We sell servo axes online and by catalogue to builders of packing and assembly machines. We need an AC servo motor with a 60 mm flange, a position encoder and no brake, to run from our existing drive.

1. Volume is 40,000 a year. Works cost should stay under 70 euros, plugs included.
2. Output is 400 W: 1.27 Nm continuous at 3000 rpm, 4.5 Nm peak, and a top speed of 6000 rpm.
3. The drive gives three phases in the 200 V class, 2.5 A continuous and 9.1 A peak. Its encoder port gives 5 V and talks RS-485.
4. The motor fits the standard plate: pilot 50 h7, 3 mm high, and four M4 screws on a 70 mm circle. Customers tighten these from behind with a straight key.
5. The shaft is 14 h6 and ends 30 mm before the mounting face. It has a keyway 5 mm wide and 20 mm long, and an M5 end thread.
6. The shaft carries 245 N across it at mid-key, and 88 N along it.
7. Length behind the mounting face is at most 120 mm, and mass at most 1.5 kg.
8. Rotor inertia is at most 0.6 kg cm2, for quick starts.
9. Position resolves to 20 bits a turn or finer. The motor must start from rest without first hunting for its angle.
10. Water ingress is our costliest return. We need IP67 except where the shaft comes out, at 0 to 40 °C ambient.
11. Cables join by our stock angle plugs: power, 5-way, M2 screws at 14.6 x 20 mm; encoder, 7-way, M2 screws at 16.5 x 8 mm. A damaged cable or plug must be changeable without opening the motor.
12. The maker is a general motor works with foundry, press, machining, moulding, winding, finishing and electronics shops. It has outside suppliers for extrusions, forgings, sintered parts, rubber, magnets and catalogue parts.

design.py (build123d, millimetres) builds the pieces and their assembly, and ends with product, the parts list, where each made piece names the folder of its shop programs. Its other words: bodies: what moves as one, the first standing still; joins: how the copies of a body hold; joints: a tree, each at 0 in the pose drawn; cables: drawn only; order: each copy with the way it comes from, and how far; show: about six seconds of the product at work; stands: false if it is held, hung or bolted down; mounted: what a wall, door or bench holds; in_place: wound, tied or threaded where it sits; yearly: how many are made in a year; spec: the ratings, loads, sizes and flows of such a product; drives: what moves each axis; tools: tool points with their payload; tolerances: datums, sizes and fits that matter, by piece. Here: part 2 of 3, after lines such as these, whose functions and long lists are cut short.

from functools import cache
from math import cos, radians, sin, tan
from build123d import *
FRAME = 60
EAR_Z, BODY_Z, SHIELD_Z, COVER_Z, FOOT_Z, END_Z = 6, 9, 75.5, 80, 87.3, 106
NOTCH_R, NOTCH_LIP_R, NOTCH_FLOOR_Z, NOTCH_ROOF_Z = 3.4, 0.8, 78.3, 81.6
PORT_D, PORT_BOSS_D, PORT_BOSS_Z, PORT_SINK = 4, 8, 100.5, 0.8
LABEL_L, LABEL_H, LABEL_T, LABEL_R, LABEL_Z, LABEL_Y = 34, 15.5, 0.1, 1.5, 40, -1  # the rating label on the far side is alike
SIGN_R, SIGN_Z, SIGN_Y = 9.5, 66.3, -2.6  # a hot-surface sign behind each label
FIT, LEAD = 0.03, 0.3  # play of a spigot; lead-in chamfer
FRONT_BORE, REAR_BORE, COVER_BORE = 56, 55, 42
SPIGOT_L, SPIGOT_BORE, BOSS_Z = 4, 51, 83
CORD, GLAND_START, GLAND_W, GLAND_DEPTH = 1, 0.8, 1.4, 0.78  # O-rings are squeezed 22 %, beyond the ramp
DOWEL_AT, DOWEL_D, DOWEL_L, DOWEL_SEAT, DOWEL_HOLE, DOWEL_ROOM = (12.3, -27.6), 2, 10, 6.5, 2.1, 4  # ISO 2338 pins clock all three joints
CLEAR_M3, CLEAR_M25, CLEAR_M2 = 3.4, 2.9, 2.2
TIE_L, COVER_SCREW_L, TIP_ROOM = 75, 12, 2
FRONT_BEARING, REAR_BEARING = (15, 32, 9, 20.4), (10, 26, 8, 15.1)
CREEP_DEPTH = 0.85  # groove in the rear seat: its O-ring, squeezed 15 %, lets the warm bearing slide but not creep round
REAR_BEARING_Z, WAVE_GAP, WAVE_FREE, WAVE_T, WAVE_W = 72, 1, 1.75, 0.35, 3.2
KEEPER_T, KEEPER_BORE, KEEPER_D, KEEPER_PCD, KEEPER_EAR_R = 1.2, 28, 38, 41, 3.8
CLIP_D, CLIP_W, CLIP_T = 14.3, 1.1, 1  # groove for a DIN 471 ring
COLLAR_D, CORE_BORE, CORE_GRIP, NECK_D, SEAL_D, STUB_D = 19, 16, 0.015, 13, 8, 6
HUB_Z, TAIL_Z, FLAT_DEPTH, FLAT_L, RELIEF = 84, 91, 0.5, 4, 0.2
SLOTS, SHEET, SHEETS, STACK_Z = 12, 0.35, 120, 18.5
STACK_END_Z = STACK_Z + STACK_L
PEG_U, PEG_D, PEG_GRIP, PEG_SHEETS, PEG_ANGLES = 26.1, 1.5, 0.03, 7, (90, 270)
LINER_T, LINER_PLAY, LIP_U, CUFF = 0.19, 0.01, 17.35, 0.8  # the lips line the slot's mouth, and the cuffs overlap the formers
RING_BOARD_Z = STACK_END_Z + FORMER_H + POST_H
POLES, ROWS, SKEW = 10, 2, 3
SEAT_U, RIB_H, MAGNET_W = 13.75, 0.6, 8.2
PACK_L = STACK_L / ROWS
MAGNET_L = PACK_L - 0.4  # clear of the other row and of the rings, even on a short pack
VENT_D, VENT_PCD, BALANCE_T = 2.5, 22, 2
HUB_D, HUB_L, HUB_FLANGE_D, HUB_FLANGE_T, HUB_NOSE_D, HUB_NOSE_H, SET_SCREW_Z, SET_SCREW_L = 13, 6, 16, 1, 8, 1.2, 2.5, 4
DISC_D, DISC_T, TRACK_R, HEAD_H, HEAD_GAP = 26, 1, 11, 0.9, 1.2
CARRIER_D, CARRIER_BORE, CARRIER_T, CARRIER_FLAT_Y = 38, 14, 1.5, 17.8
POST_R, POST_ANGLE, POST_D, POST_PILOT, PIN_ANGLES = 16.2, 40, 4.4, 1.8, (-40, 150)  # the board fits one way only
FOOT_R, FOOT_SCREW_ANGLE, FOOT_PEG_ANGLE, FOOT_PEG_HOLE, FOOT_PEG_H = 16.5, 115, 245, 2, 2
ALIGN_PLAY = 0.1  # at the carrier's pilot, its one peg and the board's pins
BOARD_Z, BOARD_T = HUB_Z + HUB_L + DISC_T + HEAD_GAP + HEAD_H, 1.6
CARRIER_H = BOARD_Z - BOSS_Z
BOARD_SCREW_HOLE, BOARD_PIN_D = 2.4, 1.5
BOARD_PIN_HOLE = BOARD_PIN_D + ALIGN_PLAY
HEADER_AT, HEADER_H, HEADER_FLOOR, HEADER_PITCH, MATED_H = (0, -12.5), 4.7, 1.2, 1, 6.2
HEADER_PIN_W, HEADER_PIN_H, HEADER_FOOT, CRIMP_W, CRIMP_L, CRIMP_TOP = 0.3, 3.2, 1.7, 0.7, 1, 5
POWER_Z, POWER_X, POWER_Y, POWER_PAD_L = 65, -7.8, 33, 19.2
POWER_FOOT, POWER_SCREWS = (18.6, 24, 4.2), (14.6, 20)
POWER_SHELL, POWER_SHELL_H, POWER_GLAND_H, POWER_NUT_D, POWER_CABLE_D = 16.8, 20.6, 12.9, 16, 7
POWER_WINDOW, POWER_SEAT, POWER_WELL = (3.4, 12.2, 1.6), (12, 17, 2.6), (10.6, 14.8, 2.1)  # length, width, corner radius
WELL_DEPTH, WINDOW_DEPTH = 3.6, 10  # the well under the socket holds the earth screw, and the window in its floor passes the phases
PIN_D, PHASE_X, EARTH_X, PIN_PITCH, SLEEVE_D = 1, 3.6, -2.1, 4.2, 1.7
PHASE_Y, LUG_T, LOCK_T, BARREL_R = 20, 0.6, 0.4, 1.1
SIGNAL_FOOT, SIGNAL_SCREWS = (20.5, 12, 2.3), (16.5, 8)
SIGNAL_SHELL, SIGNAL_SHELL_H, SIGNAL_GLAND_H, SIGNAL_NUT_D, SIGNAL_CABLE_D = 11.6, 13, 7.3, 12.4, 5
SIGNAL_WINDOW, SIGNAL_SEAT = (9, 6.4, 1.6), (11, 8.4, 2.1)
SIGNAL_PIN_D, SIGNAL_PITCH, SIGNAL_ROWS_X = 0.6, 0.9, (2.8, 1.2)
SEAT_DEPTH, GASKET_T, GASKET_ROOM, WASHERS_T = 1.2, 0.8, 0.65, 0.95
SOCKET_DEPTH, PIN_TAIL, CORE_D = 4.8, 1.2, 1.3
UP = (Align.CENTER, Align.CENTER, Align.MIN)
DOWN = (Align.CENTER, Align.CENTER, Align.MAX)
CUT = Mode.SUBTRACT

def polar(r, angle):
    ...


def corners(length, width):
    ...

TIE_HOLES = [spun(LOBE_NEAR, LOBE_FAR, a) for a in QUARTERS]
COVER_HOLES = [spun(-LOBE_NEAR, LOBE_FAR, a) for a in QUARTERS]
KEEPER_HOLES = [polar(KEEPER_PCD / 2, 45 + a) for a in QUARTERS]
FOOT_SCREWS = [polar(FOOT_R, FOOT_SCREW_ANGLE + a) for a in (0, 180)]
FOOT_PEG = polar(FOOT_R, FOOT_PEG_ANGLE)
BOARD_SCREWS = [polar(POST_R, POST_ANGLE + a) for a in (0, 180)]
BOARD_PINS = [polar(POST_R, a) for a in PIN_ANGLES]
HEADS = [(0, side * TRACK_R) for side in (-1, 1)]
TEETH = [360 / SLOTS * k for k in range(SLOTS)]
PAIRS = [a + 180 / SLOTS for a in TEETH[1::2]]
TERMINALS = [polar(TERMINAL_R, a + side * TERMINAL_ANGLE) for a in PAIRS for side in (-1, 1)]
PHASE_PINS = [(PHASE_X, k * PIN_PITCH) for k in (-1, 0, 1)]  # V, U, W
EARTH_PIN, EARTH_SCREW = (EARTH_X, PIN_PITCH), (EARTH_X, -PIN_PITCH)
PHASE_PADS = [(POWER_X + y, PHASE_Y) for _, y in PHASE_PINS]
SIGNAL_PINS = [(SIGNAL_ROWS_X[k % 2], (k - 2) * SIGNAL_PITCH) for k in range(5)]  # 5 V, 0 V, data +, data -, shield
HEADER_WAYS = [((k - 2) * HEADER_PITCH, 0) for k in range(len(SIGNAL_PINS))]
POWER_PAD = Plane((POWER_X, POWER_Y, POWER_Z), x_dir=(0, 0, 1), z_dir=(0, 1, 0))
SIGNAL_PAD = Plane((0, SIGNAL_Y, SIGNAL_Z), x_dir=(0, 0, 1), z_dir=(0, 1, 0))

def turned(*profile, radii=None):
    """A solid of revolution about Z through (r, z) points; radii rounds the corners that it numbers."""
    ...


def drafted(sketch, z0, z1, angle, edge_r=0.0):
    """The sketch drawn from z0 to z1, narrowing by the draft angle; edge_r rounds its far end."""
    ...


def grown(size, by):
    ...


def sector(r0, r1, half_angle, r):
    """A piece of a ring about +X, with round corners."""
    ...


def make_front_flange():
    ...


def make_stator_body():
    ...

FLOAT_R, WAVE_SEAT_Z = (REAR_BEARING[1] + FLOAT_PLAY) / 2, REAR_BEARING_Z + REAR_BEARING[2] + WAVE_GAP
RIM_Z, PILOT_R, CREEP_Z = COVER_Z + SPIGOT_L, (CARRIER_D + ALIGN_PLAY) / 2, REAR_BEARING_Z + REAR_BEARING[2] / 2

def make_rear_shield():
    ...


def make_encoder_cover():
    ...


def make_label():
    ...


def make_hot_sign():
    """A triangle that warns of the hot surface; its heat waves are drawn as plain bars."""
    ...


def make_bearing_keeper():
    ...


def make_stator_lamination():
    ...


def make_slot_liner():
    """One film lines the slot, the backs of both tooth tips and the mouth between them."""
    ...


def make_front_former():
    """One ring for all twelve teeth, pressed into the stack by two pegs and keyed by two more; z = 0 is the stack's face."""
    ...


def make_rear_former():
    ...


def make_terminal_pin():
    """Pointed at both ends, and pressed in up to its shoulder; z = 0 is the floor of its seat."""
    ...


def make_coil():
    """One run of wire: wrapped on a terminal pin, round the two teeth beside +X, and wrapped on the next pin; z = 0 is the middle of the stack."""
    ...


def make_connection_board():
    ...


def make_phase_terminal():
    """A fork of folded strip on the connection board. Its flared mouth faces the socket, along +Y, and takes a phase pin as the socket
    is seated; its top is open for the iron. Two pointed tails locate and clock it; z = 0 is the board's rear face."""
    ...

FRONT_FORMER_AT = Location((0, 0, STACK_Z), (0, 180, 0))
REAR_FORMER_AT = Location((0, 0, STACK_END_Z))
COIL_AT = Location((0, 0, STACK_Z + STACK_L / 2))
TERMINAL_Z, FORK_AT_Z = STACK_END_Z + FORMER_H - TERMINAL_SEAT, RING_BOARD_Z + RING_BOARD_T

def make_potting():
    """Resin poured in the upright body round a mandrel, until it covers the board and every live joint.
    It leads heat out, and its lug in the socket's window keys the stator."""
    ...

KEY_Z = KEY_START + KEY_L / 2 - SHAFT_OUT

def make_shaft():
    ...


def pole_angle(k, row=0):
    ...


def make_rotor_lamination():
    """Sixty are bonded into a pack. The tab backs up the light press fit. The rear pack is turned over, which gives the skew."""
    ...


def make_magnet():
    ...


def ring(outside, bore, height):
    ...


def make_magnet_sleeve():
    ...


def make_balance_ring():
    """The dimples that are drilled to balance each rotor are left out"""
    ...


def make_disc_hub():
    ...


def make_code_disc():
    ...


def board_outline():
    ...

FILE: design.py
def make_board_carrier():
    """Centred by its rim in the rear shield and clocked by one peg. Open at the top for the key that locks the hub."""
    peg = (FOOT_PEG_HOLE - ALIGN_PLAY) / 2
    with BuildPart() as part:
        with BuildSketch():
            add(board_outline())
            Circle(CARRIER_BORE / 2, mode=CUT)
            with Locations(*FOOT_SCREWS):
                Circle(CLEAR_M25 / 2, mode=CUT)
        extrude(amount=CARRIER_T)
        chamfer(part.faces().sort_by(Axis.Z)[0].outer_wire().edges(), LEAD)
        with PolarLocations(0, 2):
            add(drafted(sector(POST_R - 0.8, POST_R + 0.8, POST_ANGLE - 2, 0.4), CARRIER_T, CARRIER_H - 0.5, 1))
        with Locations([(x, y, CARRIER_T) for x, y in BOARD_SCREWS]):
            Cone(POST_D / 2 + 0.15, POST_D / 2, CARRIER_H - CARRIER_T, align=UP)
        with Locations(*BOARD_SCREWS):
            Cone(POST_PILOT / 2 - 0.1, POST_PILOT / 2, CARRIER_H, align=UP, mode=CUT)
        with Locations([(x, y, CARRIER_T) for x, y in BOARD_PINS]):
            Cone(1.45, 1.3, CARRIER_H - CARRIER_T, align=UP)
        with Locations([(x, y, CARRIER_H) for x, y in BOARD_PINS]):
            add(turned((0, 0), (BOARD_PIN_D / 2, 0), (BOARD_PIN_D / 2, 1.7), (BOARD_PIN_D / 2 - LEAD, 2), (0, 2)))
        with Locations(FOOT_PEG):
            add(turned((0, 0), (peg, 0), (peg, LEAD - FOOT_PEG_H), (peg - LEAD, -FOOT_PEG_H), (0, -FOOT_PEG_H)))
    return part.part


def make_encoder_board():
    with BuildPart() as part:
        with BuildSketch():
            add(board_outline())
            for places, d in ((BOARD_SCREWS, BOARD_SCREW_HOLE), (BOARD_PINS, BOARD_PIN_HOLE)):
                with Locations(*places):
                    Circle(d / 2, mode=CUT)
        extrude(amount=BOARD_T)
    return part.part


def make_photodiode_array():
    with BuildPart() as part:
        Box(5, 5, HEAD_H, align=DOWN)
    return part.part


def make_board_header():
    with BuildPart() as part:
        Box(7, 3, HEADER_H, align=UP)
        with Locations((0, 0, HEADER_FLOOR)):
            Box(6, 2, HEADER_H, align=UP, mode=CUT)
            with Locations((0, 1)):  # key
                Box(1.2, 1, HEADER_H, align=UP, mode=CUT)
        with Locations(*HEADER_WAYS):
            add(make_header_pin(), mode=CUT)
    return part.part


def make_header_pin():
    """With the foot that is soldered on its pad."""
    with BuildPart() as part:
        Box(HEADER_PIN_W, HEADER_PIN_W, HEADER_PIN_H, align=UP)
        Box(HEADER_PIN_W, HEADER_FOOT, HEADER_PIN_W, align=(Align.CENTER, Align.MAX, Align.MIN))
    return part.part


def make_lead_contact():
    with BuildPart() as part:
        with Locations((0, 0, HEADER_FLOOR)):
            Box(CRIMP_W, CRIMP_L, CRIMP_TOP - HEADER_FLOOR, align=UP)
        Box(HEADER_PIN_W, HEADER_PIN_W, HEADER_PIN_H + 0.2, align=UP, mode=CUT)
    return part.part


def make_lead_plug():
    with BuildPart() as part:
        with Locations((0, 0, HEADER_FLOOR)):
            Box(5.96, 1.96, HEADER_H - HEADER_FLOOR, align=UP)
            with Locations((0, 1)):
                Box(1.1, 0.8, HEADER_H - HEADER_FLOOR, align=UP)
        with Locations((0, 0, HEADER_H)):
            Box(7, 2.8, MATED_H - HEADER_H, align=UP)
        with Locations(*HEADER_WAYS):
            Box(CRIMP_W, CRIMP_L, MATED_H, align=UP, mode=CUT)
    return part.part


# ================================================================ plugs and sockets

def plug_foot(foot, screws, seat):
    """A plug's foot, with room for the gasket and the socket's shroud."""
    length, width, height = foot
    with BuildPart() as part:
        with BuildSketch():
            RectangleRounded(length, width, 1.6)
            with Locations(*corners(*screws)):
                Circle(CLEAR_M2 / 2, mode=CUT)
        extrude(amount=height)
        with BuildSketch():
            RectangleRounded(*grown(seat, 1))
        extrude(amount=GASKET_ROOM, mode=CUT)
        with BuildSketch():
            RectangleRounded(*grown(seat, -0.55))
        extrude(amount=height, mode=CUT)
    return part.part


POWER_GLAND = Plane((-POWER_SHELL / 2, 0, POWER_GLAND_H), x_dir=(0, 0, 1), z_dir=(-1, 0, 0))
SIGNAL_GLAND = Plane((0, SIGNAL_SHELL / 2, SIGNAL_GLAND_H), x_dir=(0, 0, 1), z_dir=(0, 1, 0))
NUT_GAP, POWER_NUT_L, SIGNAL_NUT_L, NUT_END = 0.8, 12.4, 8.5, 1.5


def gland_neck(nut_d, nut_l, cable_d):
    """The threaded neck that takes the bush."""
    top, seat = NUT_GAP + nut_l - NUT_END - 1, NUT_GAP + nut_l / 3
    return turned((cable_d / 2 + 0.2, -1), (nut_d / 2 - 1.7, -1), (nut_d / 2 - 1.7, top), (cable_d / 2 + 1.3, top), (cable_d / 2 + 1.3, seat), (cable_d / 2 + 0.2, seat))


def make_power_plug():
    foot_h = POWER_FOOT[2]
    with BuildPart() as part:
        with BuildSketch(Plane.XY.offset(foot_h)) as plan:
            Rectangle(POWER_SHELL, POWER_SHELL)
            chamfer(plan.vertices(), 2.7)
        extrude(amount=POWER_SHELL_H - foot_h)
        with BuildSketch(Plane.XZ) as side:
            with Locations((-1, foot_h - 1)):
                Rectangle(POWER_SHELL + 2, POWER_SHELL_H - foot_h + 1, align=(Align.CENTER, Align.MIN))
            fillet(side.vertices().group_by(Axis.Y)[-1].sort_by(Axis.X)[-1], 5)
        extrude(amount=POWER_SHELL, both=True, mode=Mode.INTERSECT)
        fillet([e for e in part.edges() if e.center().Z > foot_h + 0.1 and e.center().X > 0.1 - POWER_SHELL / 2
                and abs(e.center().Y) > 1], 1.3)
        with Locations((0.5, 0, POWER_SHELL_H)):  # panel for the maker's name
            Box(3.6, 8.6, 0.6, mode=CUT)
        add(plug_foot(POWER_FOOT, POWER_SCREWS, POWER_SEAT))
        add(POWER_GLAND * gland_neck(POWER_NUT_D, POWER_NUT_L, POWER_CABLE_D))
        with BuildSketch(Plane.XY.offset(foot_h)):
            RectangleRounded(11.6, 14.6, 2)
        extrude(amount=POWER_SHELL_H - foot_h - 3, mode=CUT)
        with BuildSketch(POWER_GLAND):
            Circle(POWER_CABLE_D / 2 + 0.2)
        extrude(amount=-4, mode=CUT)
    return part.part


def make_encoder_plug():
    foot_h = SIGNAL_FOOT[2]
    with BuildPart() as part:
        with Locations((0, 0, foot_h)):
            Box(SIGNAL_SHELL, SIGNAL_SHELL, SIGNAL_SHELL_H - foot_h, align=UP)
        fillet([e for e in part.edges() if e.center().Z > foot_h + 0.1 and e.center().Y < SIGNAL_SHELL / 2 - 0.1], 1.3)
        with Locations((0, -0.5, SIGNAL_SHELL_H)):  # panel for the maker's name
            Box(7.6, 3.4, 0.5, mode=CUT)
        with BuildSketch(SIGNAL_GLAND):  # the neck's root swells out of both sides
            Circle(SIGNAL_SHELL_H - SIGNAL_GLAND_H + 0.4)
        extrude(amount=-5, taper=4)
        split(bisect_by=Plane.XY.offset(foot_h))
        split(bisect_by=Plane.XY.offset(SIGNAL_SHELL_H), keep=Keep.BOTTOM)
        add(plug_foot(SIGNAL_FOOT, SIGNAL_SCREWS, SIGNAL_SEAT))
        add(SIGNAL_GLAND * gland_neck(SIGNAL_NUT_D, SIGNAL_NUT_L, SIGNAL_CABLE_D))
        with Locations((0, SIGNAL_SHELL / 2, SIGNAL_SHELL_H)):  # rib that stops the nut
            Box(1.2, NUT_GAP, 1.6, align=(Align.CENTER, Align.MIN, Align.MAX))
        with Locations(Location((0, -SIGNAL_SHELL / 2, SIGNAL_GLAND_H + 0.9), (90, 0, 0))):  # moulding pip
            Cone(0.5, 0.3, 0.2, align=UP)
        with BuildSketch(Plane.XY.offset(foot_h)):
            RectangleRounded(9, 9, 1)
        extrude(amount=SIGNAL_SHELL_H - foot_h - 1.4, mode=CUT)
        with BuildSketch(SIGNAL_GLAND):
            Circle(SIGNAL_CABLE_D / 2 + 0.2)
        extrude(amount=-3, mode=CUT)
    return part.part


def gland_nut(d, length, cable_d, ribs, ribbed):
    with BuildPart() as part:
        add(turned((d / 2 - 1.7, 0), (d / 2, 0), (d / 2, length), (cable_d / 2 + 0.2, length), (cable_d / 2 + 0.2, length - NUT_END),
                   (d / 2 - 1.7, length - NUT_END), radii={2: 1.2}))
        with BuildSketch():
            with PolarLocations(d / 2 + 0.2, ribs):
                Circle(d / 26)
        extrude(amount=ribbed, mode=CUT)
    return part.part


def make_power_gland_nut():
    ribbed = 7
    with BuildPart() as part:
        add(gland_nut(POWER_NUT_D, POWER_NUT_L, POWER_CABLE_D, 24, ribbed))
        with BuildSketch(Plane.XY.offset(ribbed)):  # spanner flats
            with PolarLocations(POWER_NUT_D / 2 + 0.25, 6, 30):
                Rectangle(2, POWER_NUT_D)
        extrude(amount=POWER_NUT_L, mode=CUT)
        with Locations((0, 0, ribbed)):  # seam where the ribs end
            add(ring(POWER_NUT_D + 1, POWER_NUT_D - 0.4, 0.2), mode=CUT)
    return part.part


def make_encoder_gland_nut():
    return gland_nut(SIGNAL_NUT_D, SIGNAL_NUT_L, SIGNAL_CABLE_D, 28, SIGNAL_NUT_L)


def gland_bush(nut_l, cable_d):
    z0, z1 = NUT_GAP + nut_l / 3, NUT_GAP + nut_l - NUT_END
    return turned((cable_d / 2 - 0.15, z0), (cable_d / 2 + 1.3, z0), (cable_d / 2 + 1.3, z1), (cable_d / 2 - 0.15, z1))


def cable_end(d, length, cut):
    """The cable's sheath, cut off on a slant outside the gland."""
    with BuildPart() as part:
        Cylinder(d / 2, length + d, align=UP)
        split(bisect_by=Plane((0, 0, length), z_dir=(sin(radians(cut)), 0, cos(radians(cut)))), keep=Keep.BOTTOM)
    return part.part


def gasket(seat):
    with BuildPart() as part:
        with BuildSketch():
            RectangleRounded(*grown(seat, 0.8))
            RectangleRounded(*grown(seat, -0.5), mode=CUT)
        extrude(amount=GASKET_T)
    return part.part


def socket(window, window_x, seat, shroud_h, pins, pin_d):
    """An insulator that hangs in the pad by its rim, with a shroud that is keyed by a rib."""
    with BuildPart() as part:
        with BuildSketch():
            RectangleRounded(*grown(seat, -0.03))
        extrude(amount=-SEAT_DEPTH)
        with BuildSketch(), Locations((window_x, 0)):
            RectangleRounded(*grown(window, -0.1))
        extrude(amount=-SOCKET_DEPTH)
        chamfer(part.faces().sort_by(Axis.Z)[0].edges(), LEAD)
        with BuildSketch():
            RectangleRounded(*grown(seat, -0.6))
            RectangleRounded(*grown(seat, -1.2), mode=CUT)
            with Locations((1.2 - seat[0] / 2, 0)):
                Rectangle(1.2, 1)
        extrude(amount=shroud_h)
        with Locations(*pins):
            Cylinder(pin_d / 2, 4 * SOCKET_DEPTH, mode=CUT)
    return part.part


def insert(seat, height, pins, contact_d):
    """The plug's insulator, with a slot for the socket's rib."""
    with BuildPart() as part:
        with BuildSketch():
            RectangleRounded(*grown(seat, -1.25))
            with Locations((1.2 - seat[0] / 2, 0)):
                Rectangle(1.4, 1.1, mode=CUT)
            with Locations(*pins):
                Circle(contact_d / 2, mode=CUT)
        extrude(amount=height)
        with BuildSketch(Plane.XY.offset(height - 0.6)):
            RectangleRounded(*grown(seat, -0.55))
            with Locations(*pins):
                Circle(contact_d / 2, mode=CUT)
        extrude(amount=0.6)
    return part.part


POWER_PINS = [*PHASE_PINS, EARTH_PIN]
POWER_WAYS, SIGNAL_WAYS = POWER_PINS + [(EARTH_X, 0)], SIGNAL_PINS + [(-1, -1.5), (-1, 1.5)]  # the rest stay empty
SLEEVE_DEPTH, PHASE_DEPTH = POWER_Y - PHASE_Y - 1.5, POWER_Y - PHASE_Y + 1


def pin(d, depth, top):
    return turned((0, -depth), (d / 2 - 0.15, -depth), (d / 2, 0.2 - depth), (d / 2, top - 0.2), (d / 2 - 0.15, top), (0, top))


def contact(d, pin_d, height, pin_top):
    return turned((pin_d / 2, 0), (d / 2, 0), (d / 2, height + 0.5), (0, height + 0.5), (0, pin_top + 0.2), (pin_d / 2, pin_top + 0.2))


def make_power_socket():
    """Sleeves carry its three phase pins through the earthed wall to the connection board."""
    with BuildPart() as part:
        add(socket(POWER_WINDOW, PHASE_X, POWER_SEAT, POWER_FOOT[2] - 0.8, POWER_WAYS, PIN_D))
        with Locations([(x, y, -SLEEVE_DEPTH) for x, y in PHASE_PINS]):
            add(ring(SLEEVE_D, PIN_D, SLEEVE_DEPTH - SOCKET_DEPTH))
        with Locations((*EARTH_SCREW, -0.8)):  # room for the screw's head
            Cylinder(2.5, SEAT_DEPTH, align=DOWN, mode=CUT)
        with Locations((*EARTH_PIN, -SEAT_DEPTH)):  # lead-in for the earth pin
            Cone(PIN_D / 2 + 0.5, PIN_D / 2, 0.5, align=UP, mode=CUT)
    return part.part


def make_phase_pin():
    return pin(PIN_D, PHASE_DEPTH, POWER_FOOT[2] - 1.6)


def make_earth_pin():
    """Longer than the others: it makes first and breaks last. Its bent tail is crimped in the earth lug."""
    low = BARREL_R - WELL_DEPTH
    with BuildPart() as part:
        with BuildLine():
            FilletPolyline((0, 0, 0), (0, 0, low), (0, -PIN_PITCH, low), radius=PIN_D)
        with BuildSketch():
            Circle(PIN_D / 2)
        sweep()
        add(turned((0, 0), (PIN_D / 2, 0), (PIN_D / 2, POWER_FOOT[2] - 1.2), (PIN_D / 2 - 0.15, POWER_FOOT[2] - 1), (0, POWER_FOOT[2] - 1)))
    return part.part


def make_power_gasket():
    return gasket(POWER_SEAT)


def make_power_plug_insert():
    return insert(POWER_SEAT, POWER_FOOT[2], POWER_WAYS, 1.7)


def make_power_contact():
    return contact(1.7, PIN_D, POWER_FOOT[2], POWER_FOOT[2] - 1)


def make_power_gland_bush():
    return gland_bush(POWER_NUT_L, POWER_CABLE_D)


def make_power_cable():
    return cable_end(POWER_CABLE_D, 17.3, 20)


def make_encoder_socket():
    return socket(SIGNAL_WINDOW, 0, SIGNAL_SEAT, SIGNAL_FOOT[2] - 0.8, SIGNAL_WAYS, SIGNAL_PIN_D)


def make_signal_pin():
    return pin(SIGNAL_PIN_D, SOCKET_DEPTH + PIN_TAIL, SIGNAL_FOOT[2] - 0.6)


def make_encoder_gasket():
    return gasket(SIGNAL_SEAT)


def make_encoder_plug_insert():
    return insert(SIGNAL_SEAT, SIGNAL_FOOT[2], SIGNAL_WAYS, 0.9)


def make_signal_contact():
    return contact(0.9, SIGNAL_PIN_D, SIGNAL_FOOT[2], SIGNAL_FOOT[2] - 0.6)


def make_encoder_gland_bush():
    return gland_bush(SIGNAL_NUT_L, SIGNAL_CABLE_D)


def make_encoder_cable():
    return cable_end(SIGNAL_CABLE_D, 16, 10)


def make_earth_lug():
    with BuildPart() as part:
        with BuildSketch():
            Circle(2.8)
            Rectangle(6, 2.4, align=(Align.MIN, Align.CENTER))
            Circle(1.6, mode=CUT)
        extrude(amount=LUG_T)
        with BuildSketch(Plane.YZ.offset(3.6)):
            with Locations((0, BARREL_R)):
                Circle(BARREL_R)
                Circle(PIN_D / 2, mode=CUT)
        extrude(amount=3.4)
    return part.part


# ================================================================ standard parts

def ball_track(bore, outside, width, play):
    with BuildPart() as part:
        with Locations((0, 0, width / 2)):
            Torus((bore + outside) / 4, 0.14 * (outside - bore) + play)
    return part.part


def inner_ring(bore, outside, width, shoulder):
    with BuildPart() as part:
        add(turned((bore / 2 + LEAD, 0), (shoulder / 2, 0), (shoulder / 2, width), (bore / 2 + LEAD, width), (bore / 2, width - LEAD), (bore / 2, LEAD)))
        add(ball_track(bore, outside, width, 0.03), mode=CUT)
    return part.part


def outer_ring(bore, outside, width, shoulder):
    """With its seals, and the balls as one ring that runs in the inner ring's raceway"""
    r, lip, seal = outside / 2, shoulder / 2 + 0.3, outside / 2 - 2.2
    with BuildPart() as part:
        add(turned((lip, LEAD), (seal, LEAD), (seal, 0), (r - LEAD, 0), (r, LEAD), (r, width - LEAD), (r - LEAD, width), (seal, width), (seal, width - LEAD), (lip, width - LEAD)))
        add(ball_track(bore, outside, width, 0))
    return part.part


def make_snap_ring():
    with BuildPart() as part:
        with BuildSketch():
            with Locations((0, -0.5)):
                Circle(8.9)
            with PolarLocations(9.1, 2, 76, 56):
                Circle(1.65)
                Circle(0.85, mode=CUT)
            Circle(CLIP_D / 2, mode=CUT)
            Rectangle(1.2, 12, align=(Align.CENTER, Align.MIN), mode=CUT)
        extrude(amount=CLIP_T)
    return part.part


def make_toothed_washer():
    with BuildPart() as part:
        with BuildSketch():
            Circle(3)
            Circle(1.6, mode=CUT)
            with PolarLocations(2.9, 9):
                Rectangle(1.2, 0.7, mode=CUT)
        extrude(amount=LOCK_T)
    return part.part


def make_wave_washer():
    """Three waves, 110 N/mm. Drawn at its working height: the gap, widened by the bearings' end play and undersize width"""
    height, outside = WAVE_GAP + 0.2, REAR_BEARING[1] / 2 - 0.2
    rims = [Edge.make_spline([Vector(*polar(r, a), (height - WAVE_T) / 2 * (1 + cos(radians(3 * a))) - 0.1) for a in range(0, 360, 10)], periodic=True)
            for r in (outside - WAVE_W, outside)]
    with BuildPart() as part:
        extrude(Face.make_surface_from_curves(*rims), WAVE_T, dir=(0, 0, 1))
    return part.part


def o_ring(middle):
    """Drawn round, a little into both the groove's floor and the face that it seals on."""
    with BuildPart() as part:
        Torus(middle / 2, CORD / 2)
    return part.part

def make_dowel():
    r = DOWEL_D / 2
    return turned((0, 0), (r - 0.1, 0), (r, 0.35), (r, DOWEL_L - 0.35), (r - 0.1, DOWEL_L), (0, DOWEL_L))


def shank(d, length):
    return [(0, -length), (0.38 * d, -length), (d / 2, 0.12 * d - length), (d / 2, 0)]


def socket_screw(d, length, head_d, head_h, key, edge, knurled=False):
    with BuildPart() as part:
        add(turned(*shank(d, length), (head_d / 2, 0), (head_d / 2, head_h), (0, head_h), radii={5: edge}))
        with BuildSketch(Plane.XY.offset(head_h)):
            RegularPolygon(key / 2, 6, major_radius=False)
        extrude(amount=-0.55 * head_h, mode=CUT)
        if knurled:
            with PolarLocations(head_d / 2, 24):
                Box(0.12, 0.25, head_h - 2 * edge, align=UP, mode=CUT)
    return part.part


def set_screw(d, length, key):
    with BuildPart() as part:
        add(turned(*shank(d, length), (0, 0)))
        with BuildSketch():
            RegularPolygon(key / 2, 6, major_radius=False)
        extrude(amount=-0.4 * length, mode=CUT)
    return part.part


def pan_screw(d, length, head_d, head_h, washers=0.0, washer_d=0.0):
    """With washers: a captive plain washer and a split one under the head."""
    top, r = washers + head_h, washer_d / 2
    with BuildPart() as part:
        add(turned(*shank(d, length), (d / 2, washers + 0.01), (head_d / 2, washers + 0.01), (head_d / 2, top), (0, top), radii={6: head_h / 2}) if washers else
            turned(*shank(d, length), (head_d / 2, 0), (head_d / 2, top), (0, top), radii={5: head_h / 2}))
        if washers:
            add(turned((0, 0), (r, 0), (r, 0.3), (r - 0.5, 0.3), (r - 0.5, 0.4), (r - 0.15, 0.4), (r - 0.15, washers - 0.1), (r - 0.6, washers - 0.1),
                       (r - 0.6, washers + 0.1), (0, washers + 0.1)))
            with Locations((0, 0.1 - r, 0.4)):
                Box(0.3, 0.9, washers - 0.5, align=UP, mode=CUT)
        with BuildSketch(Plane.XY.offset(top)):
            Rectangle(0.58 * head_d, 0.14 * head_d)
            Rectangle(0.14 * head_d, 0.58 * head_d)
        extrude(amount=-0.6 * head_h, mode=CUT)
    return part.part


def make_port_plug():
    return set_screw(PORT_D, 4, 2)


def make_flange_o_ring():
    return o_ring(FRONT_BORE - GLAND_DEPTH)


def make_shield_o_ring():
    return o_ring(REAR_BORE - GLAND_DEPTH)


def make_cover_o_ring():
    return o_ring(COVER_BORE - GLAND_DEPTH)


def make_bearing_o_ring():
    return o_ring(REAR_BEARING[1] + CREEP_DEPTH)


def make_front_bearing_inner_ring():
    return inner_ring(*FRONT_BEARING)


def make_front_bearing_outer_ring():
    return outer_ring(*FRONT_BEARING)


def make_rear_bearing_inner_ring():
    return inner_ring(*REAR_BEARING)


def make_rear_bearing_outer_ring():
    return outer_ring(*REAR_BEARING)


def make_hub_set_screw():
    return set_screw(3, SET_SCREW_L, 1.5)


def make_tie_screw():
    return socket_screw(3, TIE_L, 5.5, 3, 2.5, 0.3, knurled=True)


def make_cover_screw():
    return socket_screw(2.5, COVER_SCREW_L, 4.5, 2.5, 2, 0.3, knurled=True)


def make_keeper_screw():
    return socket_screw(2.5, 6, 4.7, 1.4, 1.5, 1.2)


def make_carrier_screw():
    return pan_screw(2.5, 6 - WASHERS_T, 4.5, 1.7, WASHERS_T, 5)


def make_power_plug_screw():
    return pan_screw(2, 8 - WASHERS_T, 3.6, 1.4, WASHERS_T, 4.2)


def make_encoder_plug_screw():
    return pan_screw(2, 6 - WASHERS_T, 3.6, 1.4, WASHERS_T, 4.2)


def make_board_screw():
    return pan_screw(2.2, 6.5, 4.2, 1.8)


def make_earth_screw():
    return socket_screw(3, 5, 5.7, 1.65, 2, 1.4)


# ================================================================ assembly

MOTOR = Location(Plane.YZ) * Location((0, FRAME / 2 + 0.1, 0))
POWER, SIGNAL = MOTOR * Location(POWER_PAD), MOTOR * Location(SIGNAL_PAD)
HEADER = MOTOR * Location((*HEADER_AT, BOARD_Z + BOARD_T))
LUG_AT = POWER * Location((*EARTH_SCREW, -WELL_DEPTH), 90)
GLAND_MIDDLE = GLAND_START + GLAND_W / 2


def rotor_sheet_at(k):
    turned_over = k // (SHEETS // ROWS)
    return Location((0, 0, STACK_Z + (k + turned_over) * SHEET), (0, 180 * turned_over, 0))


if __name__ == "__main__":
    stator_sheet, rotor_sheet, magnet, label = make_stator_lamination(), make_rotor_lamination(), make_magnet(), make_label()
    balance_ring, phase_pin, hot_sign = make_balance_ring(), make_phase_pin(), make_hot_sign()
    signal_pin, power_contact, signal_contact = make_signal_pin(), make_power_contact(), make_signal_contact()
    tie_screw, cover_screw = make_tie_screw(), make_cover_screw()
    keeper_screw, carrier_screw = make_keeper_screw(), make_carrier_screw()
    power_screw, signal_screw = make_power_plug_screw(), make_encoder_plug_screw()
    board_screw, dowel, array = make_board_screw(), make_dowel(), make_photodiode_array()
    header_pin, lead_contact = make_header_pin(), make_lead_contact()
    assembly = Compound(children=[
        MOTOR * make_stator_body(),  # Stator body-1
        MOTOR * make_front_flange(),  # Front flange-1
        MOTOR * make_rear_shield(),  # Rear shield-1
        MOTOR * make_encoder_cover(),  # Encoder cover-1
        *[MOTOR * Location(Plane((side * FRAME / 2, LABEL_Y, LABEL_Z), x_dir=(0, 0, 1), z_dir=(side, 0, 0))) * label for side in (-1, 1)],  # Label
        *[MOTOR * Location(Plane((side * FRAME / 2, SIGN_Y, SIGN_Z), x_dir=(0, 0, -side), z_dir=(side, 0, 0))) * hot_sign for side in (-1, 1)],  # Hot sign
        *[MOTOR * Location((x, y, NOTCH_FLOOR_Z)) * tie_screw for x, y in TIE_HOLES],  # Tie screw
        *[MOTOR * Location((x, y, FOOT_Z)) * cover_screw for x, y in COVER_HOLES],  # Cover screw
        MOTOR * Location((0, 0, END_Z - PORT_SINK)) * make_port_plug(),  # Port plug-1
        MOTOR * Location((0, 0, BODY_Z + GLAND_MIDDLE)) * make_flange_o_ring(),  # Flange O-ring-1
        MOTOR * Location((0, 0, SHIELD_Z - GLAND_MIDDLE)) * make_shield_o_ring(),  # Shield O-ring-1
        MOTOR * Location((0, 0, COVER_Z + GLAND_MIDDLE)) * make_cover_o_ring(),  # Cover O-ring-1
        *[MOTOR * Location((*DOWEL_AT, z)) * dowel for z in (BODY_Z - DOWEL_SEAT + 0.3, (SHIELD_Z + COVER_Z - DOWEL_L) / 2)],  # Dowel
        *[MOTOR * Location((0, 0, STACK_Z + k * SHEET)) * stator_sheet for k in range(SHEETS)],  # Stator lamination
        *[MOTOR * Location((0, 0, STACK_Z - CUFF), a) * make_slot_liner() for a in TEETH],  # Slot liner
        MOTOR * FRONT_FORMER_AT * make_front_former(),  # Front former-1
        MOTOR * REAR_FORMER_AT * make_rear_former(),  # Rear former-1
        *[MOTOR * Location((x, y, TERMINAL_Z)) * make_terminal_pin() for x, y in TERMINALS],  # Terminal pin
        *[MOTOR * Rot(Z=a) * COIL_AT * make_coil() for a in PAIRS],  # Coil
        MOTOR * Location((0, 0, RING_BOARD_Z)) * make_connection_board(),  # Connection board-1
        *[MOTOR * Location((x, y, FORK_AT_Z)) * make_phase_terminal() for x, y in PHASE_PADS],  # Phase terminal
        MOTOR * make_potting(),  # Potting-1
        MOTOR * make_shaft(),  # Shaft-1
        *[MOTOR * rotor_sheet_at(k) * rotor_sheet for k in range(SHEETS)],  # Rotor lamination
        *[MOTOR * Location((0, 0, STACK_Z + (row + 0.5) * PACK_L - MAGNET_L / 2), pole_angle(k, row)) * magnet for row in range(ROWS) for k in range(POLES)],  # Magnet
        *[MOTOR * Location((0, 0, z)) * balance_ring for z in (STACK_Z - BALANCE_T, STACK_END_Z)],  # Balance ring
        MOTOR * Location((0, 0, STACK_Z - BALANCE_T)) * make_magnet_sleeve(),  # Magnet sleeve-1
        MOTOR * make_front_bearing_inner_ring(),  # Front bearing inner ring-1
        MOTOR * make_front_bearing_outer_ring(),  # Front bearing outer ring-1
        MOTOR * Location((0, 0, REAR_BEARING_Z)) * make_rear_bearing_inner_ring(),  # Rear bearing inner ring-1
        MOTOR * Location((0, 0, REAR_BEARING_Z)) * make_rear_bearing_outer_ring(),  # Rear bearing outer ring-1
        MOTOR * Location((0, 0, BODY_Z)) * make_bearing_keeper(),  # Bearing keeper-1
        *[MOTOR * Location((x, y, BODY_Z + KEEPER_T)) * keeper_screw for x, y in KEEPER_HOLES],  # Keeper screw
        MOTOR * Location((0, 0, -CLIP_T)) * make_snap_ring(),  # Snap ring-1
        MOTOR * Location((0, 0, WAVE_SEAT_Z - WAVE_GAP)) * make_wave_washer(),  # Wave washer-1
        MOTOR * Location((0, 0, CREEP_Z)) * make_bearing_o_ring(),  # Bearing O-ring-1
        LUG_AT * make_earth_lug(),  # Earth lug-1
        LUG_AT * Location((0, 0, LUG_T)) * make_toothed_washer(),  # Toothed washer-1
        LUG_AT * Location((0, 0, LUG_T + LOCK_T)) * make_earth_screw(),  # Earth screw-1
        MOTOR * Location((0, 0, BOSS_Z)) * make_board_carrier(),  # Board carrier-1
        *[MOTOR * Location((x, y, BOSS_Z + CARRIER_T)) * carrier_screw for x, y in FOOT_SCREWS],  # Carrier screw
        MOTOR * Location((0, 0, HUB_Z)) * make_disc_hub(),  # Disc hub-1
        MOTOR * Location((0, STUB_D / 2 - FLAT_DEPTH + SET_SCREW_L, HUB_Z + SET_SCREW_Z), (-90, 0, 0)) * make_hub_set_screw(),  # Hub set screw-1
        MOTOR * Location((0, 0, HUB_Z + HUB_L)) * make_code_disc(),  # Code disc-1
        MOTOR * Location((0, 0, BOARD_Z)) * make_encoder_board(),  # Encoder board-1
        *[MOTOR * Location((x, y, BOARD_Z)) * array for x, y in HEADS],  # Photodiode array
        HEADER * make_board_header(),  # Board header-1
        *[HEADER * Location(at) * header_pin for at in HEADER_WAYS],  # Header pin
        HEADER * make_lead_plug(),  # Lead plug-1
        *[HEADER * Location(at) * lead_contact for at in HEADER_WAYS],  # Lead contact
        *[MOTOR * Location((x, y, BOARD_Z + BOARD_T)) * board_screw for x, y in BOARD_SCREWS],  # Board screw
        POWER * make_power_socket(),  # Power socket-1
        *[POWER * Location(at) * phase_pin for at in PHASE_PINS],  # Phase pin
        POWER * Location(EARTH_PIN) * make_earth_pin(),  # Earth pin-1
        POWER * make_power_gasket(),  # Power gasket-1
        POWER * make_power_plug(),  # Power plug-1
        POWER * make_power_plug_insert(),  # Power plug insert-1
        *[POWER * Location(at) * power_contact for at in POWER_PINS],  # Power contact
        POWER * Location(POWER_GLAND.offset(NUT_GAP)) * make_power_gland_nut(),  # Power gland nut-1
        POWER * Location(POWER_GLAND) * make_power_gland_bush(),  # Power gland bush-1
        POWER * Location(POWER_GLAND) * make_power_cable(),  # Power cable-1
        *[POWER * Location((x, y, POWER_FOOT[2])) * power_screw for x, y in corners(*POWER_SCREWS)],  # Power plug screw
        SIGNAL * make_encoder_socket(),  # Encoder socket-1
        *[SIGNAL * Location(at) * signal_pin for at in SIGNAL_PINS],  # Signal pin
        SIGNAL * make_encoder_gasket(),  # Encoder gasket-1
        SIGNAL * make_encoder_plug(),  # Encoder plug-1
        SIGNAL * make_encoder_plug_insert(),  # Encoder plug insert-1
        *[SIGNAL * Location(at) * signal_contact for at in SIGNAL_PINS],  # Signal contact
        SIGNAL * Location(SIGNAL_GLAND.offset(NUT_GAP)) * make_encoder_gland_nut(),  # Encoder gland nut-1
        SIGNAL * Location(SIGNAL_GLAND) * make_encoder_gland_bush(),  # Encoder gland bush-1
        SIGNAL * Location(SIGNAL_GLAND) * make_encoder_cable(),  # Encoder cable-1
        *[SIGNAL * Location((x, y, SIGNAL_FOOT[2])) * signal_screw for x, y in corners(*SIGNAL_SCREWS)],  # Encoder plug screw
    ])


# ================================================================ product

def copies(name, count):
    return [f"{name}-{k + 1}" for k in range(count)]


def at(place, *point):
    return [round(v, 3) for v in (place * Location(point)).position]


def way(place, *direction):
    return [round(b - a, 3) for a, b in zip(at(place, 0, 0, 0), at(place, *direction))]


def lead(d, colour, *stations):
    """A core through (place, point, direction) stations."""
    return {"d": d, "finish": f"{colour} plastic", "through": [["stator", at(p, *point), way(p, *heading)] for p, point, heading in stations]}


def put(names, source, travel):
    return {"put": [names] if isinstance(names, str) else names, "from": source, "travel": travel}


def one_by_one(names, source, travel):
    return [put(name, source, travel) for name in names]


def pack(name, sheets, source):
    """Sheets that are stacked on a mandrel and baked together."""
    return {"group": name, "steps": [{"put": sheets[:1]}, *one_by_one(sheets[1:], source, 5)]}


def made(folder, material, finish, **more):
    return {"folder": folder, "material": material, "finish": finish, **more}


def bought(name, material, finish, grams, **more):
    return {"bought": name, "material": material, "finish": finish, "grams": grams, **more}


def thread(d, pitch, length):
    return [{"male": True, "d": d, "pitch": pitch, "from": [0, 0, 0], "to": [0, 0, -length]}]


def washer_screw(d, pitch, length, grams):
    return bought(f"pan head screw M{d} x {length} with captive spring and plain washers, JIS B 1188", "steel", "nickel", grams, threads=thread(d, pitch, length - WASHERS_T))


def fit(d, z, size):
    """A seat on the shaft's axis, and its limits about the size as drawn."""
    return {"at": [0, 0, z], "d": round(d, 3), "size": size}


def round_axis(r, angle, z):
    """A station of a lead that runs clockwise round the shaft's axis."""
    return MOTOR, (*polar(r, angle), z), (*polar(1, angle - 90), 0)


FRONT, REAR, ABOVE = [-1, 0, 0], [1, 0, 0], [0, 0, 1]
BLACK, PLUG_BLACK = "#20282a paint", "#262e30 plastic"
POWER_PLUG, POWER_SOCKET = "JN6 angle power plug, 5 way, 250 V 10 A, IP67", "JN6 power socket, 5 way, 250 V 10 A, with three sleeved solder pins"
SIGNAL_PLUG, SIGNAL_SOCKET = "JN6 angle signal plug, 7 way, 1 A, IP67", "JN6 signal socket, 7 way, 1 A"
BOARD_HEADER, LEAD_PLUG = "Molex Pico-Clasp header 501331-0507, 5 way, 1 A, 105 C", "Molex Pico-Clasp plug 501330-0500 with crimp contacts, 5 way, 1 A, 105 C"
stator_sheets, rotor_sheets = copies("Stator lamination", SHEETS), copies("Rotor lamination", SHEETS)
rotor_packs = [rotor_sheets[:SHEETS // ROWS], rotor_sheets[SHEETS // ROWS:]]
liners, coils, magnets = copies("Slot liner", SLOTS), copies("Coil", len(PAIRS)), copies("Magnet", ROWS * POLES)
terminal_pins, phase_pins, phase_terminals = copies("Terminal pin", len(TERMINALS)), copies("Phase pin", 3), copies("Phase terminal", 3)
power_plug = ["Power plug-1", "Power plug insert-1", *copies("Power contact", 4), "Power gland nut-1", "Power gland bush-1"]
signal_plug = ["Encoder plug-1", "Encoder plug insert-1", *copies("Signal contact", 5), "Encoder gland nut-1", "Encoder gland bush-1"]
board_header, lead_plug = ["Board header-1", *copies("Header pin", 5)], ["Lead plug-1", *copies("Lead contact", 5)]
CORE_COLOURS, SIGNAL_COLOURS = ("white", "red", "blue", "green"), ("red", "black", "blue", "white", "green")
CORES_IN_GLAND = [(-1.4, 0.5), (0, 0.5), (1.4, 0.5), (0.7, -0.8)]
LEAD_TOP_Z, LEAD_BEND = BOARD_Z + BOARD_T + MATED_H, 2.3
# The encoder lead makes a turn under the cover, so the cover can lie beside the motor while the lead is plugged in: radius, angle, z
SERVICE_LOOP = [(14.5, 45, 98.4), (14, 0, 98.4), (7.5, -90, 98.4), (9, 180, 99.5), (9, 90, 101.6), (8, 0, LEAD_TOP_Z + LEAD_BEND)]

product = {
    "name": "AC servo motor, 400 W, 60 mm flange",
    "yearly": 40000,
    "pieces": {
        "Stator body": made("stator_body", "aluminium A380", BLACK),
        "Front flange": made("front_flange", "aluminium A380", "aluminium"),
        "Rear shield": made("rear_shield", "aluminium A380", "aluminium"),
        "Encoder cover": made("encoder_cover", "aluminium A380", BLACK),
        "Label": made("label", "PET", "white plastic"),
        "Hot sign": made("hot_sign", "PET", "#f2c200 plastic"),
        "Bearing keeper": made("bearing_keeper", "steel DC01", "zinc steel"),
        "Stator lamination": made("stator_lamination", "electrical steel M270-35A", "steel"),
        "Front former": made("front_former", "PBT-GF30 V0", "black plastic"),
        "Rear former": made("rear_former", "PBT-GF30 V0", "black plastic", set=True),
        "Connection board": made("connection_board", "FR4", "green plastic"),
        "Shaft": made("shaft", "steel C45", "steel"),
        "Rotor lamination": made("rotor_lamination", "electrical steel M270-35A", "steel"),
        "Balance ring": made("balance_ring", "brass C260", "brass"),
        "Magnet sleeve": made("magnet_sleeve", "stainless steel 304", "stainless steel"),
        "Disc hub": made("disc_hub", "brass C360", "brass"),
        "Board carrier": made("board_carrier", "PBT-GF30 V0", "#e6dcc4 plastic"),
        "Encoder board": made("encoder_board", "FR4", "green plastic"),
        "Coil": bought("enamelled copper wire 0.45 mm, grade 2, class F, 2 x 50 turns", "copper", "copper", 15.5),
        "Terminal pin": bought("coil terminal pin 1 x 6 with a barbed 0.8 shank, tinned", "copper", "tin", 0.03),
        "Phase terminal": bought("forked solder terminal for a 1 mm pin, flared side entry, two tails, tinned, 15 A", "copper", "tin", 0.04),
        "Slot liner": bought("creased slot cell of polyester insulating film, 0.19 mm, class F", "PET", "#f0ead8 plastic", 0.33, flexible=True),
        "Potting": bought("heat-conducting epoxy potting resin, class F", "epoxy", "#3a3a3a plastic", 35),
        "Magnet": bought(f"NdFeB N45SH magnet segment {MAGNET_L:.1f} x {MAGNET_W} x 3, nickel plated", "NdFeB", "nickel", 3.6),
        # Both bearings are the sealed kind with C3 clearance, named by their size only
        "Front bearing inner ring": {"bought": "BEARING 6002", "grams": 9},
        "Front bearing outer ring": {"bought": "BEARING 6002", "grams": 21},
        "Rear bearing inner ring": {"bought": "BEARING 6000", "grams": 6},
        "Rear bearing outer ring": {"bought": "BEARING 6000", "grams": 13},
        "Snap ring": bought("circlip DIN 471 15 x 1", "spring steel", "blackened steel", 0.7, flexible=True),
        "Wave washer": bought(f"wave washer for a 6000 bearing, 25.6 x 19.2 x {WAVE_T}, {WAVE_FREE} free, 60 N at 1.2", "spring steel", "blackened steel", 0.6, flexible=True),
        "Flange O-ring": {"bought": f"ORING {FRONT_BORE - 2 * CORD}x{CORD}", "material": "rubber NBR"},
        "Shield O-ring": {"bought": f"ORING {REAR_BORE - 2 * CORD}x{CORD}", "material": "rubber NBR"},
        "Cover O-ring": {"bought": f"ORING {COVER_BORE - 2 * CORD}x{CORD}", "material": "rubber NBR"},
        "Bearing O-ring": {"bought": f"ORING {REAR_BEARING[1]}x{CORD}", "material": "rubber NBR"},
        "Dowel": {"bought": f"ISO2338 {DOWEL_D}x{DOWEL_L}"},
        # Tie, cover, keeper and set screws come with a patch of thread locker
        "Tie screw": {"bought": f"ISO4762 M3x{TIE_L}", "finish": "blackened steel"},
        "Cover screw": {"bought": f"ISO4762 M2.5x{COVER_SCREW_L}", "finish": "blackened steel"},
        "Port plug": bought("socket plug screw M4 x 4, pre-coated with locking thread sealant", "steel", "blackened steel", 0.3, threads=thread(PORT_D, 0.7, 4)),
        "Keeper screw": {"bought": "ISO7380 M2.5x6"},
        "Carrier screw": washer_screw(2.5, 0.45, 6, 0.5),
        "Board screw": {"bought": "TAPPING 2.2x6.5"},
        "Hub set screw": {"bought": f"ISO4026 M3x{SET_SCREW_L}"},
        "Earth screw": {"bought": "ISO7380 M3x5"},
        "Toothed washer": bought("toothed lock washer DIN 6797 A 3.2", "spring steel", "zinc steel", 0.05),
        "Earth lug": bought("crimp ring terminal M3, 0.75 mm2", "copper", "tin", 0.2),
        "Code disc": bought("glass code disc 26 x 8 x 1, reflective chromium tracks: 512 lines, index, 10-pole commutation", "glass", "clear", 1.2),
        "Photodiode array": bought("reflective encoder head with its own light source: sine, cosine, index and commutation, 3.3 V 20 mA, 125 C, optical QFN 5 x 5",
                                   "plastic", "black plastic", 0.1),
        "Board header": bought(BOARD_HEADER, "PA6", "#e6dcc4 plastic", 0.1),
        "Header pin": bought(BOARD_HEADER, "brass", "tin", 0.004),
        "Lead plug": bought(LEAD_PLUG, "PA6", "white plastic", 0.07),
        "Lead contact": bought(LEAD_PLUG, "phosphor bronze", "tin", 0.01),
        "Power socket": bought(POWER_SOCKET, "PBT-GF30 V0", "black plastic", 1.4),
        "Phase pin": bought(POWER_SOCKET, "brass", "gold", 0.11),
        "Earth pin": bought("JN6 earth pin contact with bent tail, 10 A", "brass", "gold", 0.06),
        "Power gasket": bought("flat gasket for a JN6 power plug, 0.8 mm", "rubber NBR", "black rubber", 0.1),
        "Power plug": bought(POWER_PLUG, "PBT-GF30 V0", PLUG_BLACK, 5.5),
        "Power plug insert": bought(POWER_PLUG, "PBT-GF30 V0", "black plastic", 0.8),
        "Power contact": bought(POWER_PLUG, "brass", "gold", 0.07),
        "Power gland nut": bought(POWER_PLUG, "PBT-GF30 V0", PLUG_BLACK, 1.5),
        "Power gland bush": bought(POWER_PLUG, "rubber NBR", "black rubber", 0.3),
        "Power cable": bought("servo power cable 4 x 0.5 mm2, 600 V, cut off", "PVC", "#e0783c plastic", 1.2),
        "Power plug screw": washer_screw(2, 0.4, 8, 0.35),
        "Encoder socket": bought(SIGNAL_SOCKET, "PBT-GF30 V0", "black plastic", 0.5),
        "Signal pin": bought(SIGNAL_SOCKET, "brass", "gold", 0.02),
        "Encoder gasket": bought("flat gasket for a JN6 signal plug, 0.8 mm", "rubber NBR", "black rubber", 0.05),
        "Encoder plug": bought(SIGNAL_PLUG, "PBT-GF30 V0", PLUG_BLACK, 2),
        "Encoder plug insert": bought(SIGNAL_PLUG, "PBT-GF30 V0", "black plastic", 0.2),
        "Signal contact": bought(SIGNAL_PLUG, "brass", "gold", 0.01),
        "Encoder gland nut": bought(SIGNAL_PLUG, "PBT-GF30 V0", PLUG_BLACK, 0.7),
        "Encoder gland bush": bought(SIGNAL_PLUG, "rubber NBR", "black rubber", 0.1),
        "Encoder cable": bought("shielded encoder cable 2 x 2 x 0.14 mm2, cut off", "PVC", "#d8d2cc plastic", 0.5),
        "Encoder plug screw": {**washer_screw(2, 0.4, 6, 0.3), "finish": "dark grey steel"},
    },
    "bodies": {
        "stator": ["Stator body-1"],
        "rotor": ["Shaft-1", *rotor_sheets, *magnets, *copies("Balance ring", 2), "Magnet sleeve-1", "Front bearing inner ring-1", "Rear bearing inner ring-1",
                  "Snap ring-1", "Disc hub-1", "Hub set screw-1", "Code disc-1"],
    },
    "joins": [
        *[[a, b, "glue"] for sheets in (stator_sheets, *rotor_packs) for a, b in zip(sheets, sheets[1:])],  # bonding varnish
        *[[sheet, "Stator body-1", "press"] for sheet in stator_sheets],
        *[[former, sheet, "press"] for former, sheets in (("Front former-1", stator_sheets), ("Rear former-1", stator_sheets[::-1])) for sheet in sheets[:PEG_SHEETS - 1]],
        *[[terminal, "Rear former-1", "press"] for terminal in terminal_pins],
        *[[coil, former, "tie"] for coil in coils for former in ("Front former-1", "Rear former-1")],
        *[[coils[k // 2], terminal, "solder"] for k, terminal in enumerate(terminal_pins)],
        ["Rear former-1", "Connection board-1", "stake"],
        *[[terminal, "Connection board-1", "solder"] for terminal in terminal_pins + phase_terminals],
        *[[phase, terminal, "solder"] for phase, terminal in zip(phase_pins, phase_terminals)],
        ["Earth pin-1", "Earth lug-1", "crimp"],
        *[["Potting-1", piece, "glue"] for piece in (*coils, "Stator body-1")],
        ["Front bearing outer ring-1", "Front flange-1", "press"],
        ["Dowel-1", "Front flange-1", "press"],
        ["Dowel-2", "Rear shield-1", "press"],
        *[[piece, "Shaft-1", "press"] for piece in (*rotor_sheets, *copies("Balance ring", 2), "Front bearing inner ring-1", "Rear bearing inner ring-1")],
        # A magnet is bonded to the 59 sheet edges under it and to the sleeve; only the sleeve is listed
        *[["Magnet sleeve-1", piece, "glue"] for piece in magnets + copies("Balance ring", 2)],
        ["Snap ring-1", "Shaft-1", "snap"],
        ["Code disc-1", "Disc hub-1", "glue"],  # centred by its track, with its index over the set screw, while the hub is locked on a mandrel
        *[[piece, "Encoder board-1", "solder"] for piece in (*copies("Photodiode array", 2), *board_header)],
        ["Lead plug-1", "Board header-1", "press"],  # a latch that comes apart by hand
        ["Power socket-1", "Stator body-1", "glue"],  # bedded in sealant, so the sockets stay when their plugs are pulled
        ["Encoder socket-1", "Encoder cover-1", "glue"],
        ["Power cable-1", "Power gland bush-1", "clamp"],
        ["Encoder cable-1", "Encoder gland bush-1", "clamp"],
        *[[label, "Stator body-1", "glue"] for label in copies("Label", 2) + copies("Hot sign", 2)],
    ],
    "joints": [{"name": "shaft", "type": "hinge", "on": "stator", "moves": "rotor", "at": at(MOTOR, 0, 0, FRONT_BEARING[2] / 2), "axis": REAR}],
    # All twelve coils drive all twenty magnets. The speed is the top one; rated torque holds to 3000 rpm
    "drives": [{"joint": "shaft", "by": ["Coil-1", "Magnet-1"], "rated": 1.27, "peak": 4.5, "speed": 6000 * 6, "brake": False}],
    "tools": [{"on": "Shaft-1", "at": at(MOTOR, 0, 0, KEY_Z), "payload_kg": 25}],
    # Supply, from a servo drive in the machine's cabinet, which also holds the fuses, the overload trip and the stop circuit:
    #   motor rail, 3 x 200 V, 2.5 A rated, 9.1 A peak: power cable, contacts, phase pins, forks, connection board, terminal pins, coils in star;
    #   earth: power cable, contact, earth pin, lug and its own screw in the stator body; the frame's joint faces are bare;
    #   encoder rail, 5 V, 0.1 A: encoder cable, contacts, signal pins, lead, header, encoder board; data return on its RS-485 pair;
    #   read heads, 20 mA each from the board's 3.3 V regulator. There is no brake and no fan.
    # No power lead lies inside the frame. The encoder cable's shield is drawn as a fifth core
    "cables": [
        *[lead(CORE_D, colour, (POWER, (-POWER_SHELL / 2, across, POWER_GLAND_H + up), (1, 0, 0)), (POWER, (x, y, POWER_FOOT[2] + 0.5), (0, 0, -1)))
          for (across, up), (x, y), colour in zip(CORES_IN_GLAND, POWER_PINS, CORE_COLOURS)],
        *[lead(0.6, colour, (SIGNAL, (0.8 * y, SIGNAL_SHELL / 2, SIGNAL_GLAND_H + x - 2), (0, -1, 0)), (SIGNAL, (x, y, SIGNAL_FOOT[2] + 0.5), (0, 0, -1)))
          for (x, y), colour in zip(SIGNAL_PINS, SIGNAL_COLOURS)],
        *[lead(0.6, colour, (SIGNAL, (x, y, -SOCKET_DEPTH - PIN_TAIL), (0, 0, -1)), *[round_axis(r + y, a, z) for r, a, z in SERVICE_LOOP],
               (HEADER, (across, LEAD_BEND, MATED_H + LEAD_BEND), (0, -1, 0)), *[(HEADER, (across, 0, z), (0, 0, -1)) for z in (MATED_H, CRIMP_TOP)])
          for (x, y), (across, _), colour in zip(SIGNAL_PINS, HEADER_WAYS, SIGNAL_COLOURS)],
    ],
    "order": [
        pack("stator stack", stator_sheets, REAR),
        {"group": "pinned former", "steps": [{"put": ["Rear former-1"]}, put(terminal_pins, REAR, 10)]},
        {"group": "connection board", "steps": [{"put": ["Connection board-1"]}, put(phase_terminals, REAR, 5)]},
        {"group": "wound stator", "steps": [
            {"put": ["@stator stack"]},
            put(liners, REAR, 50),
            put("Front former-1", FRONT, 10),
            put("@pinned former", REAR, 10),
            {"put": coils, "in_place": "wound"},
            put("@connection board", REAR, 10)]},
        pack("front pack", rotor_packs[0], REAR),
        pack("rear pack", rotor_packs[1][::-1], FRONT),
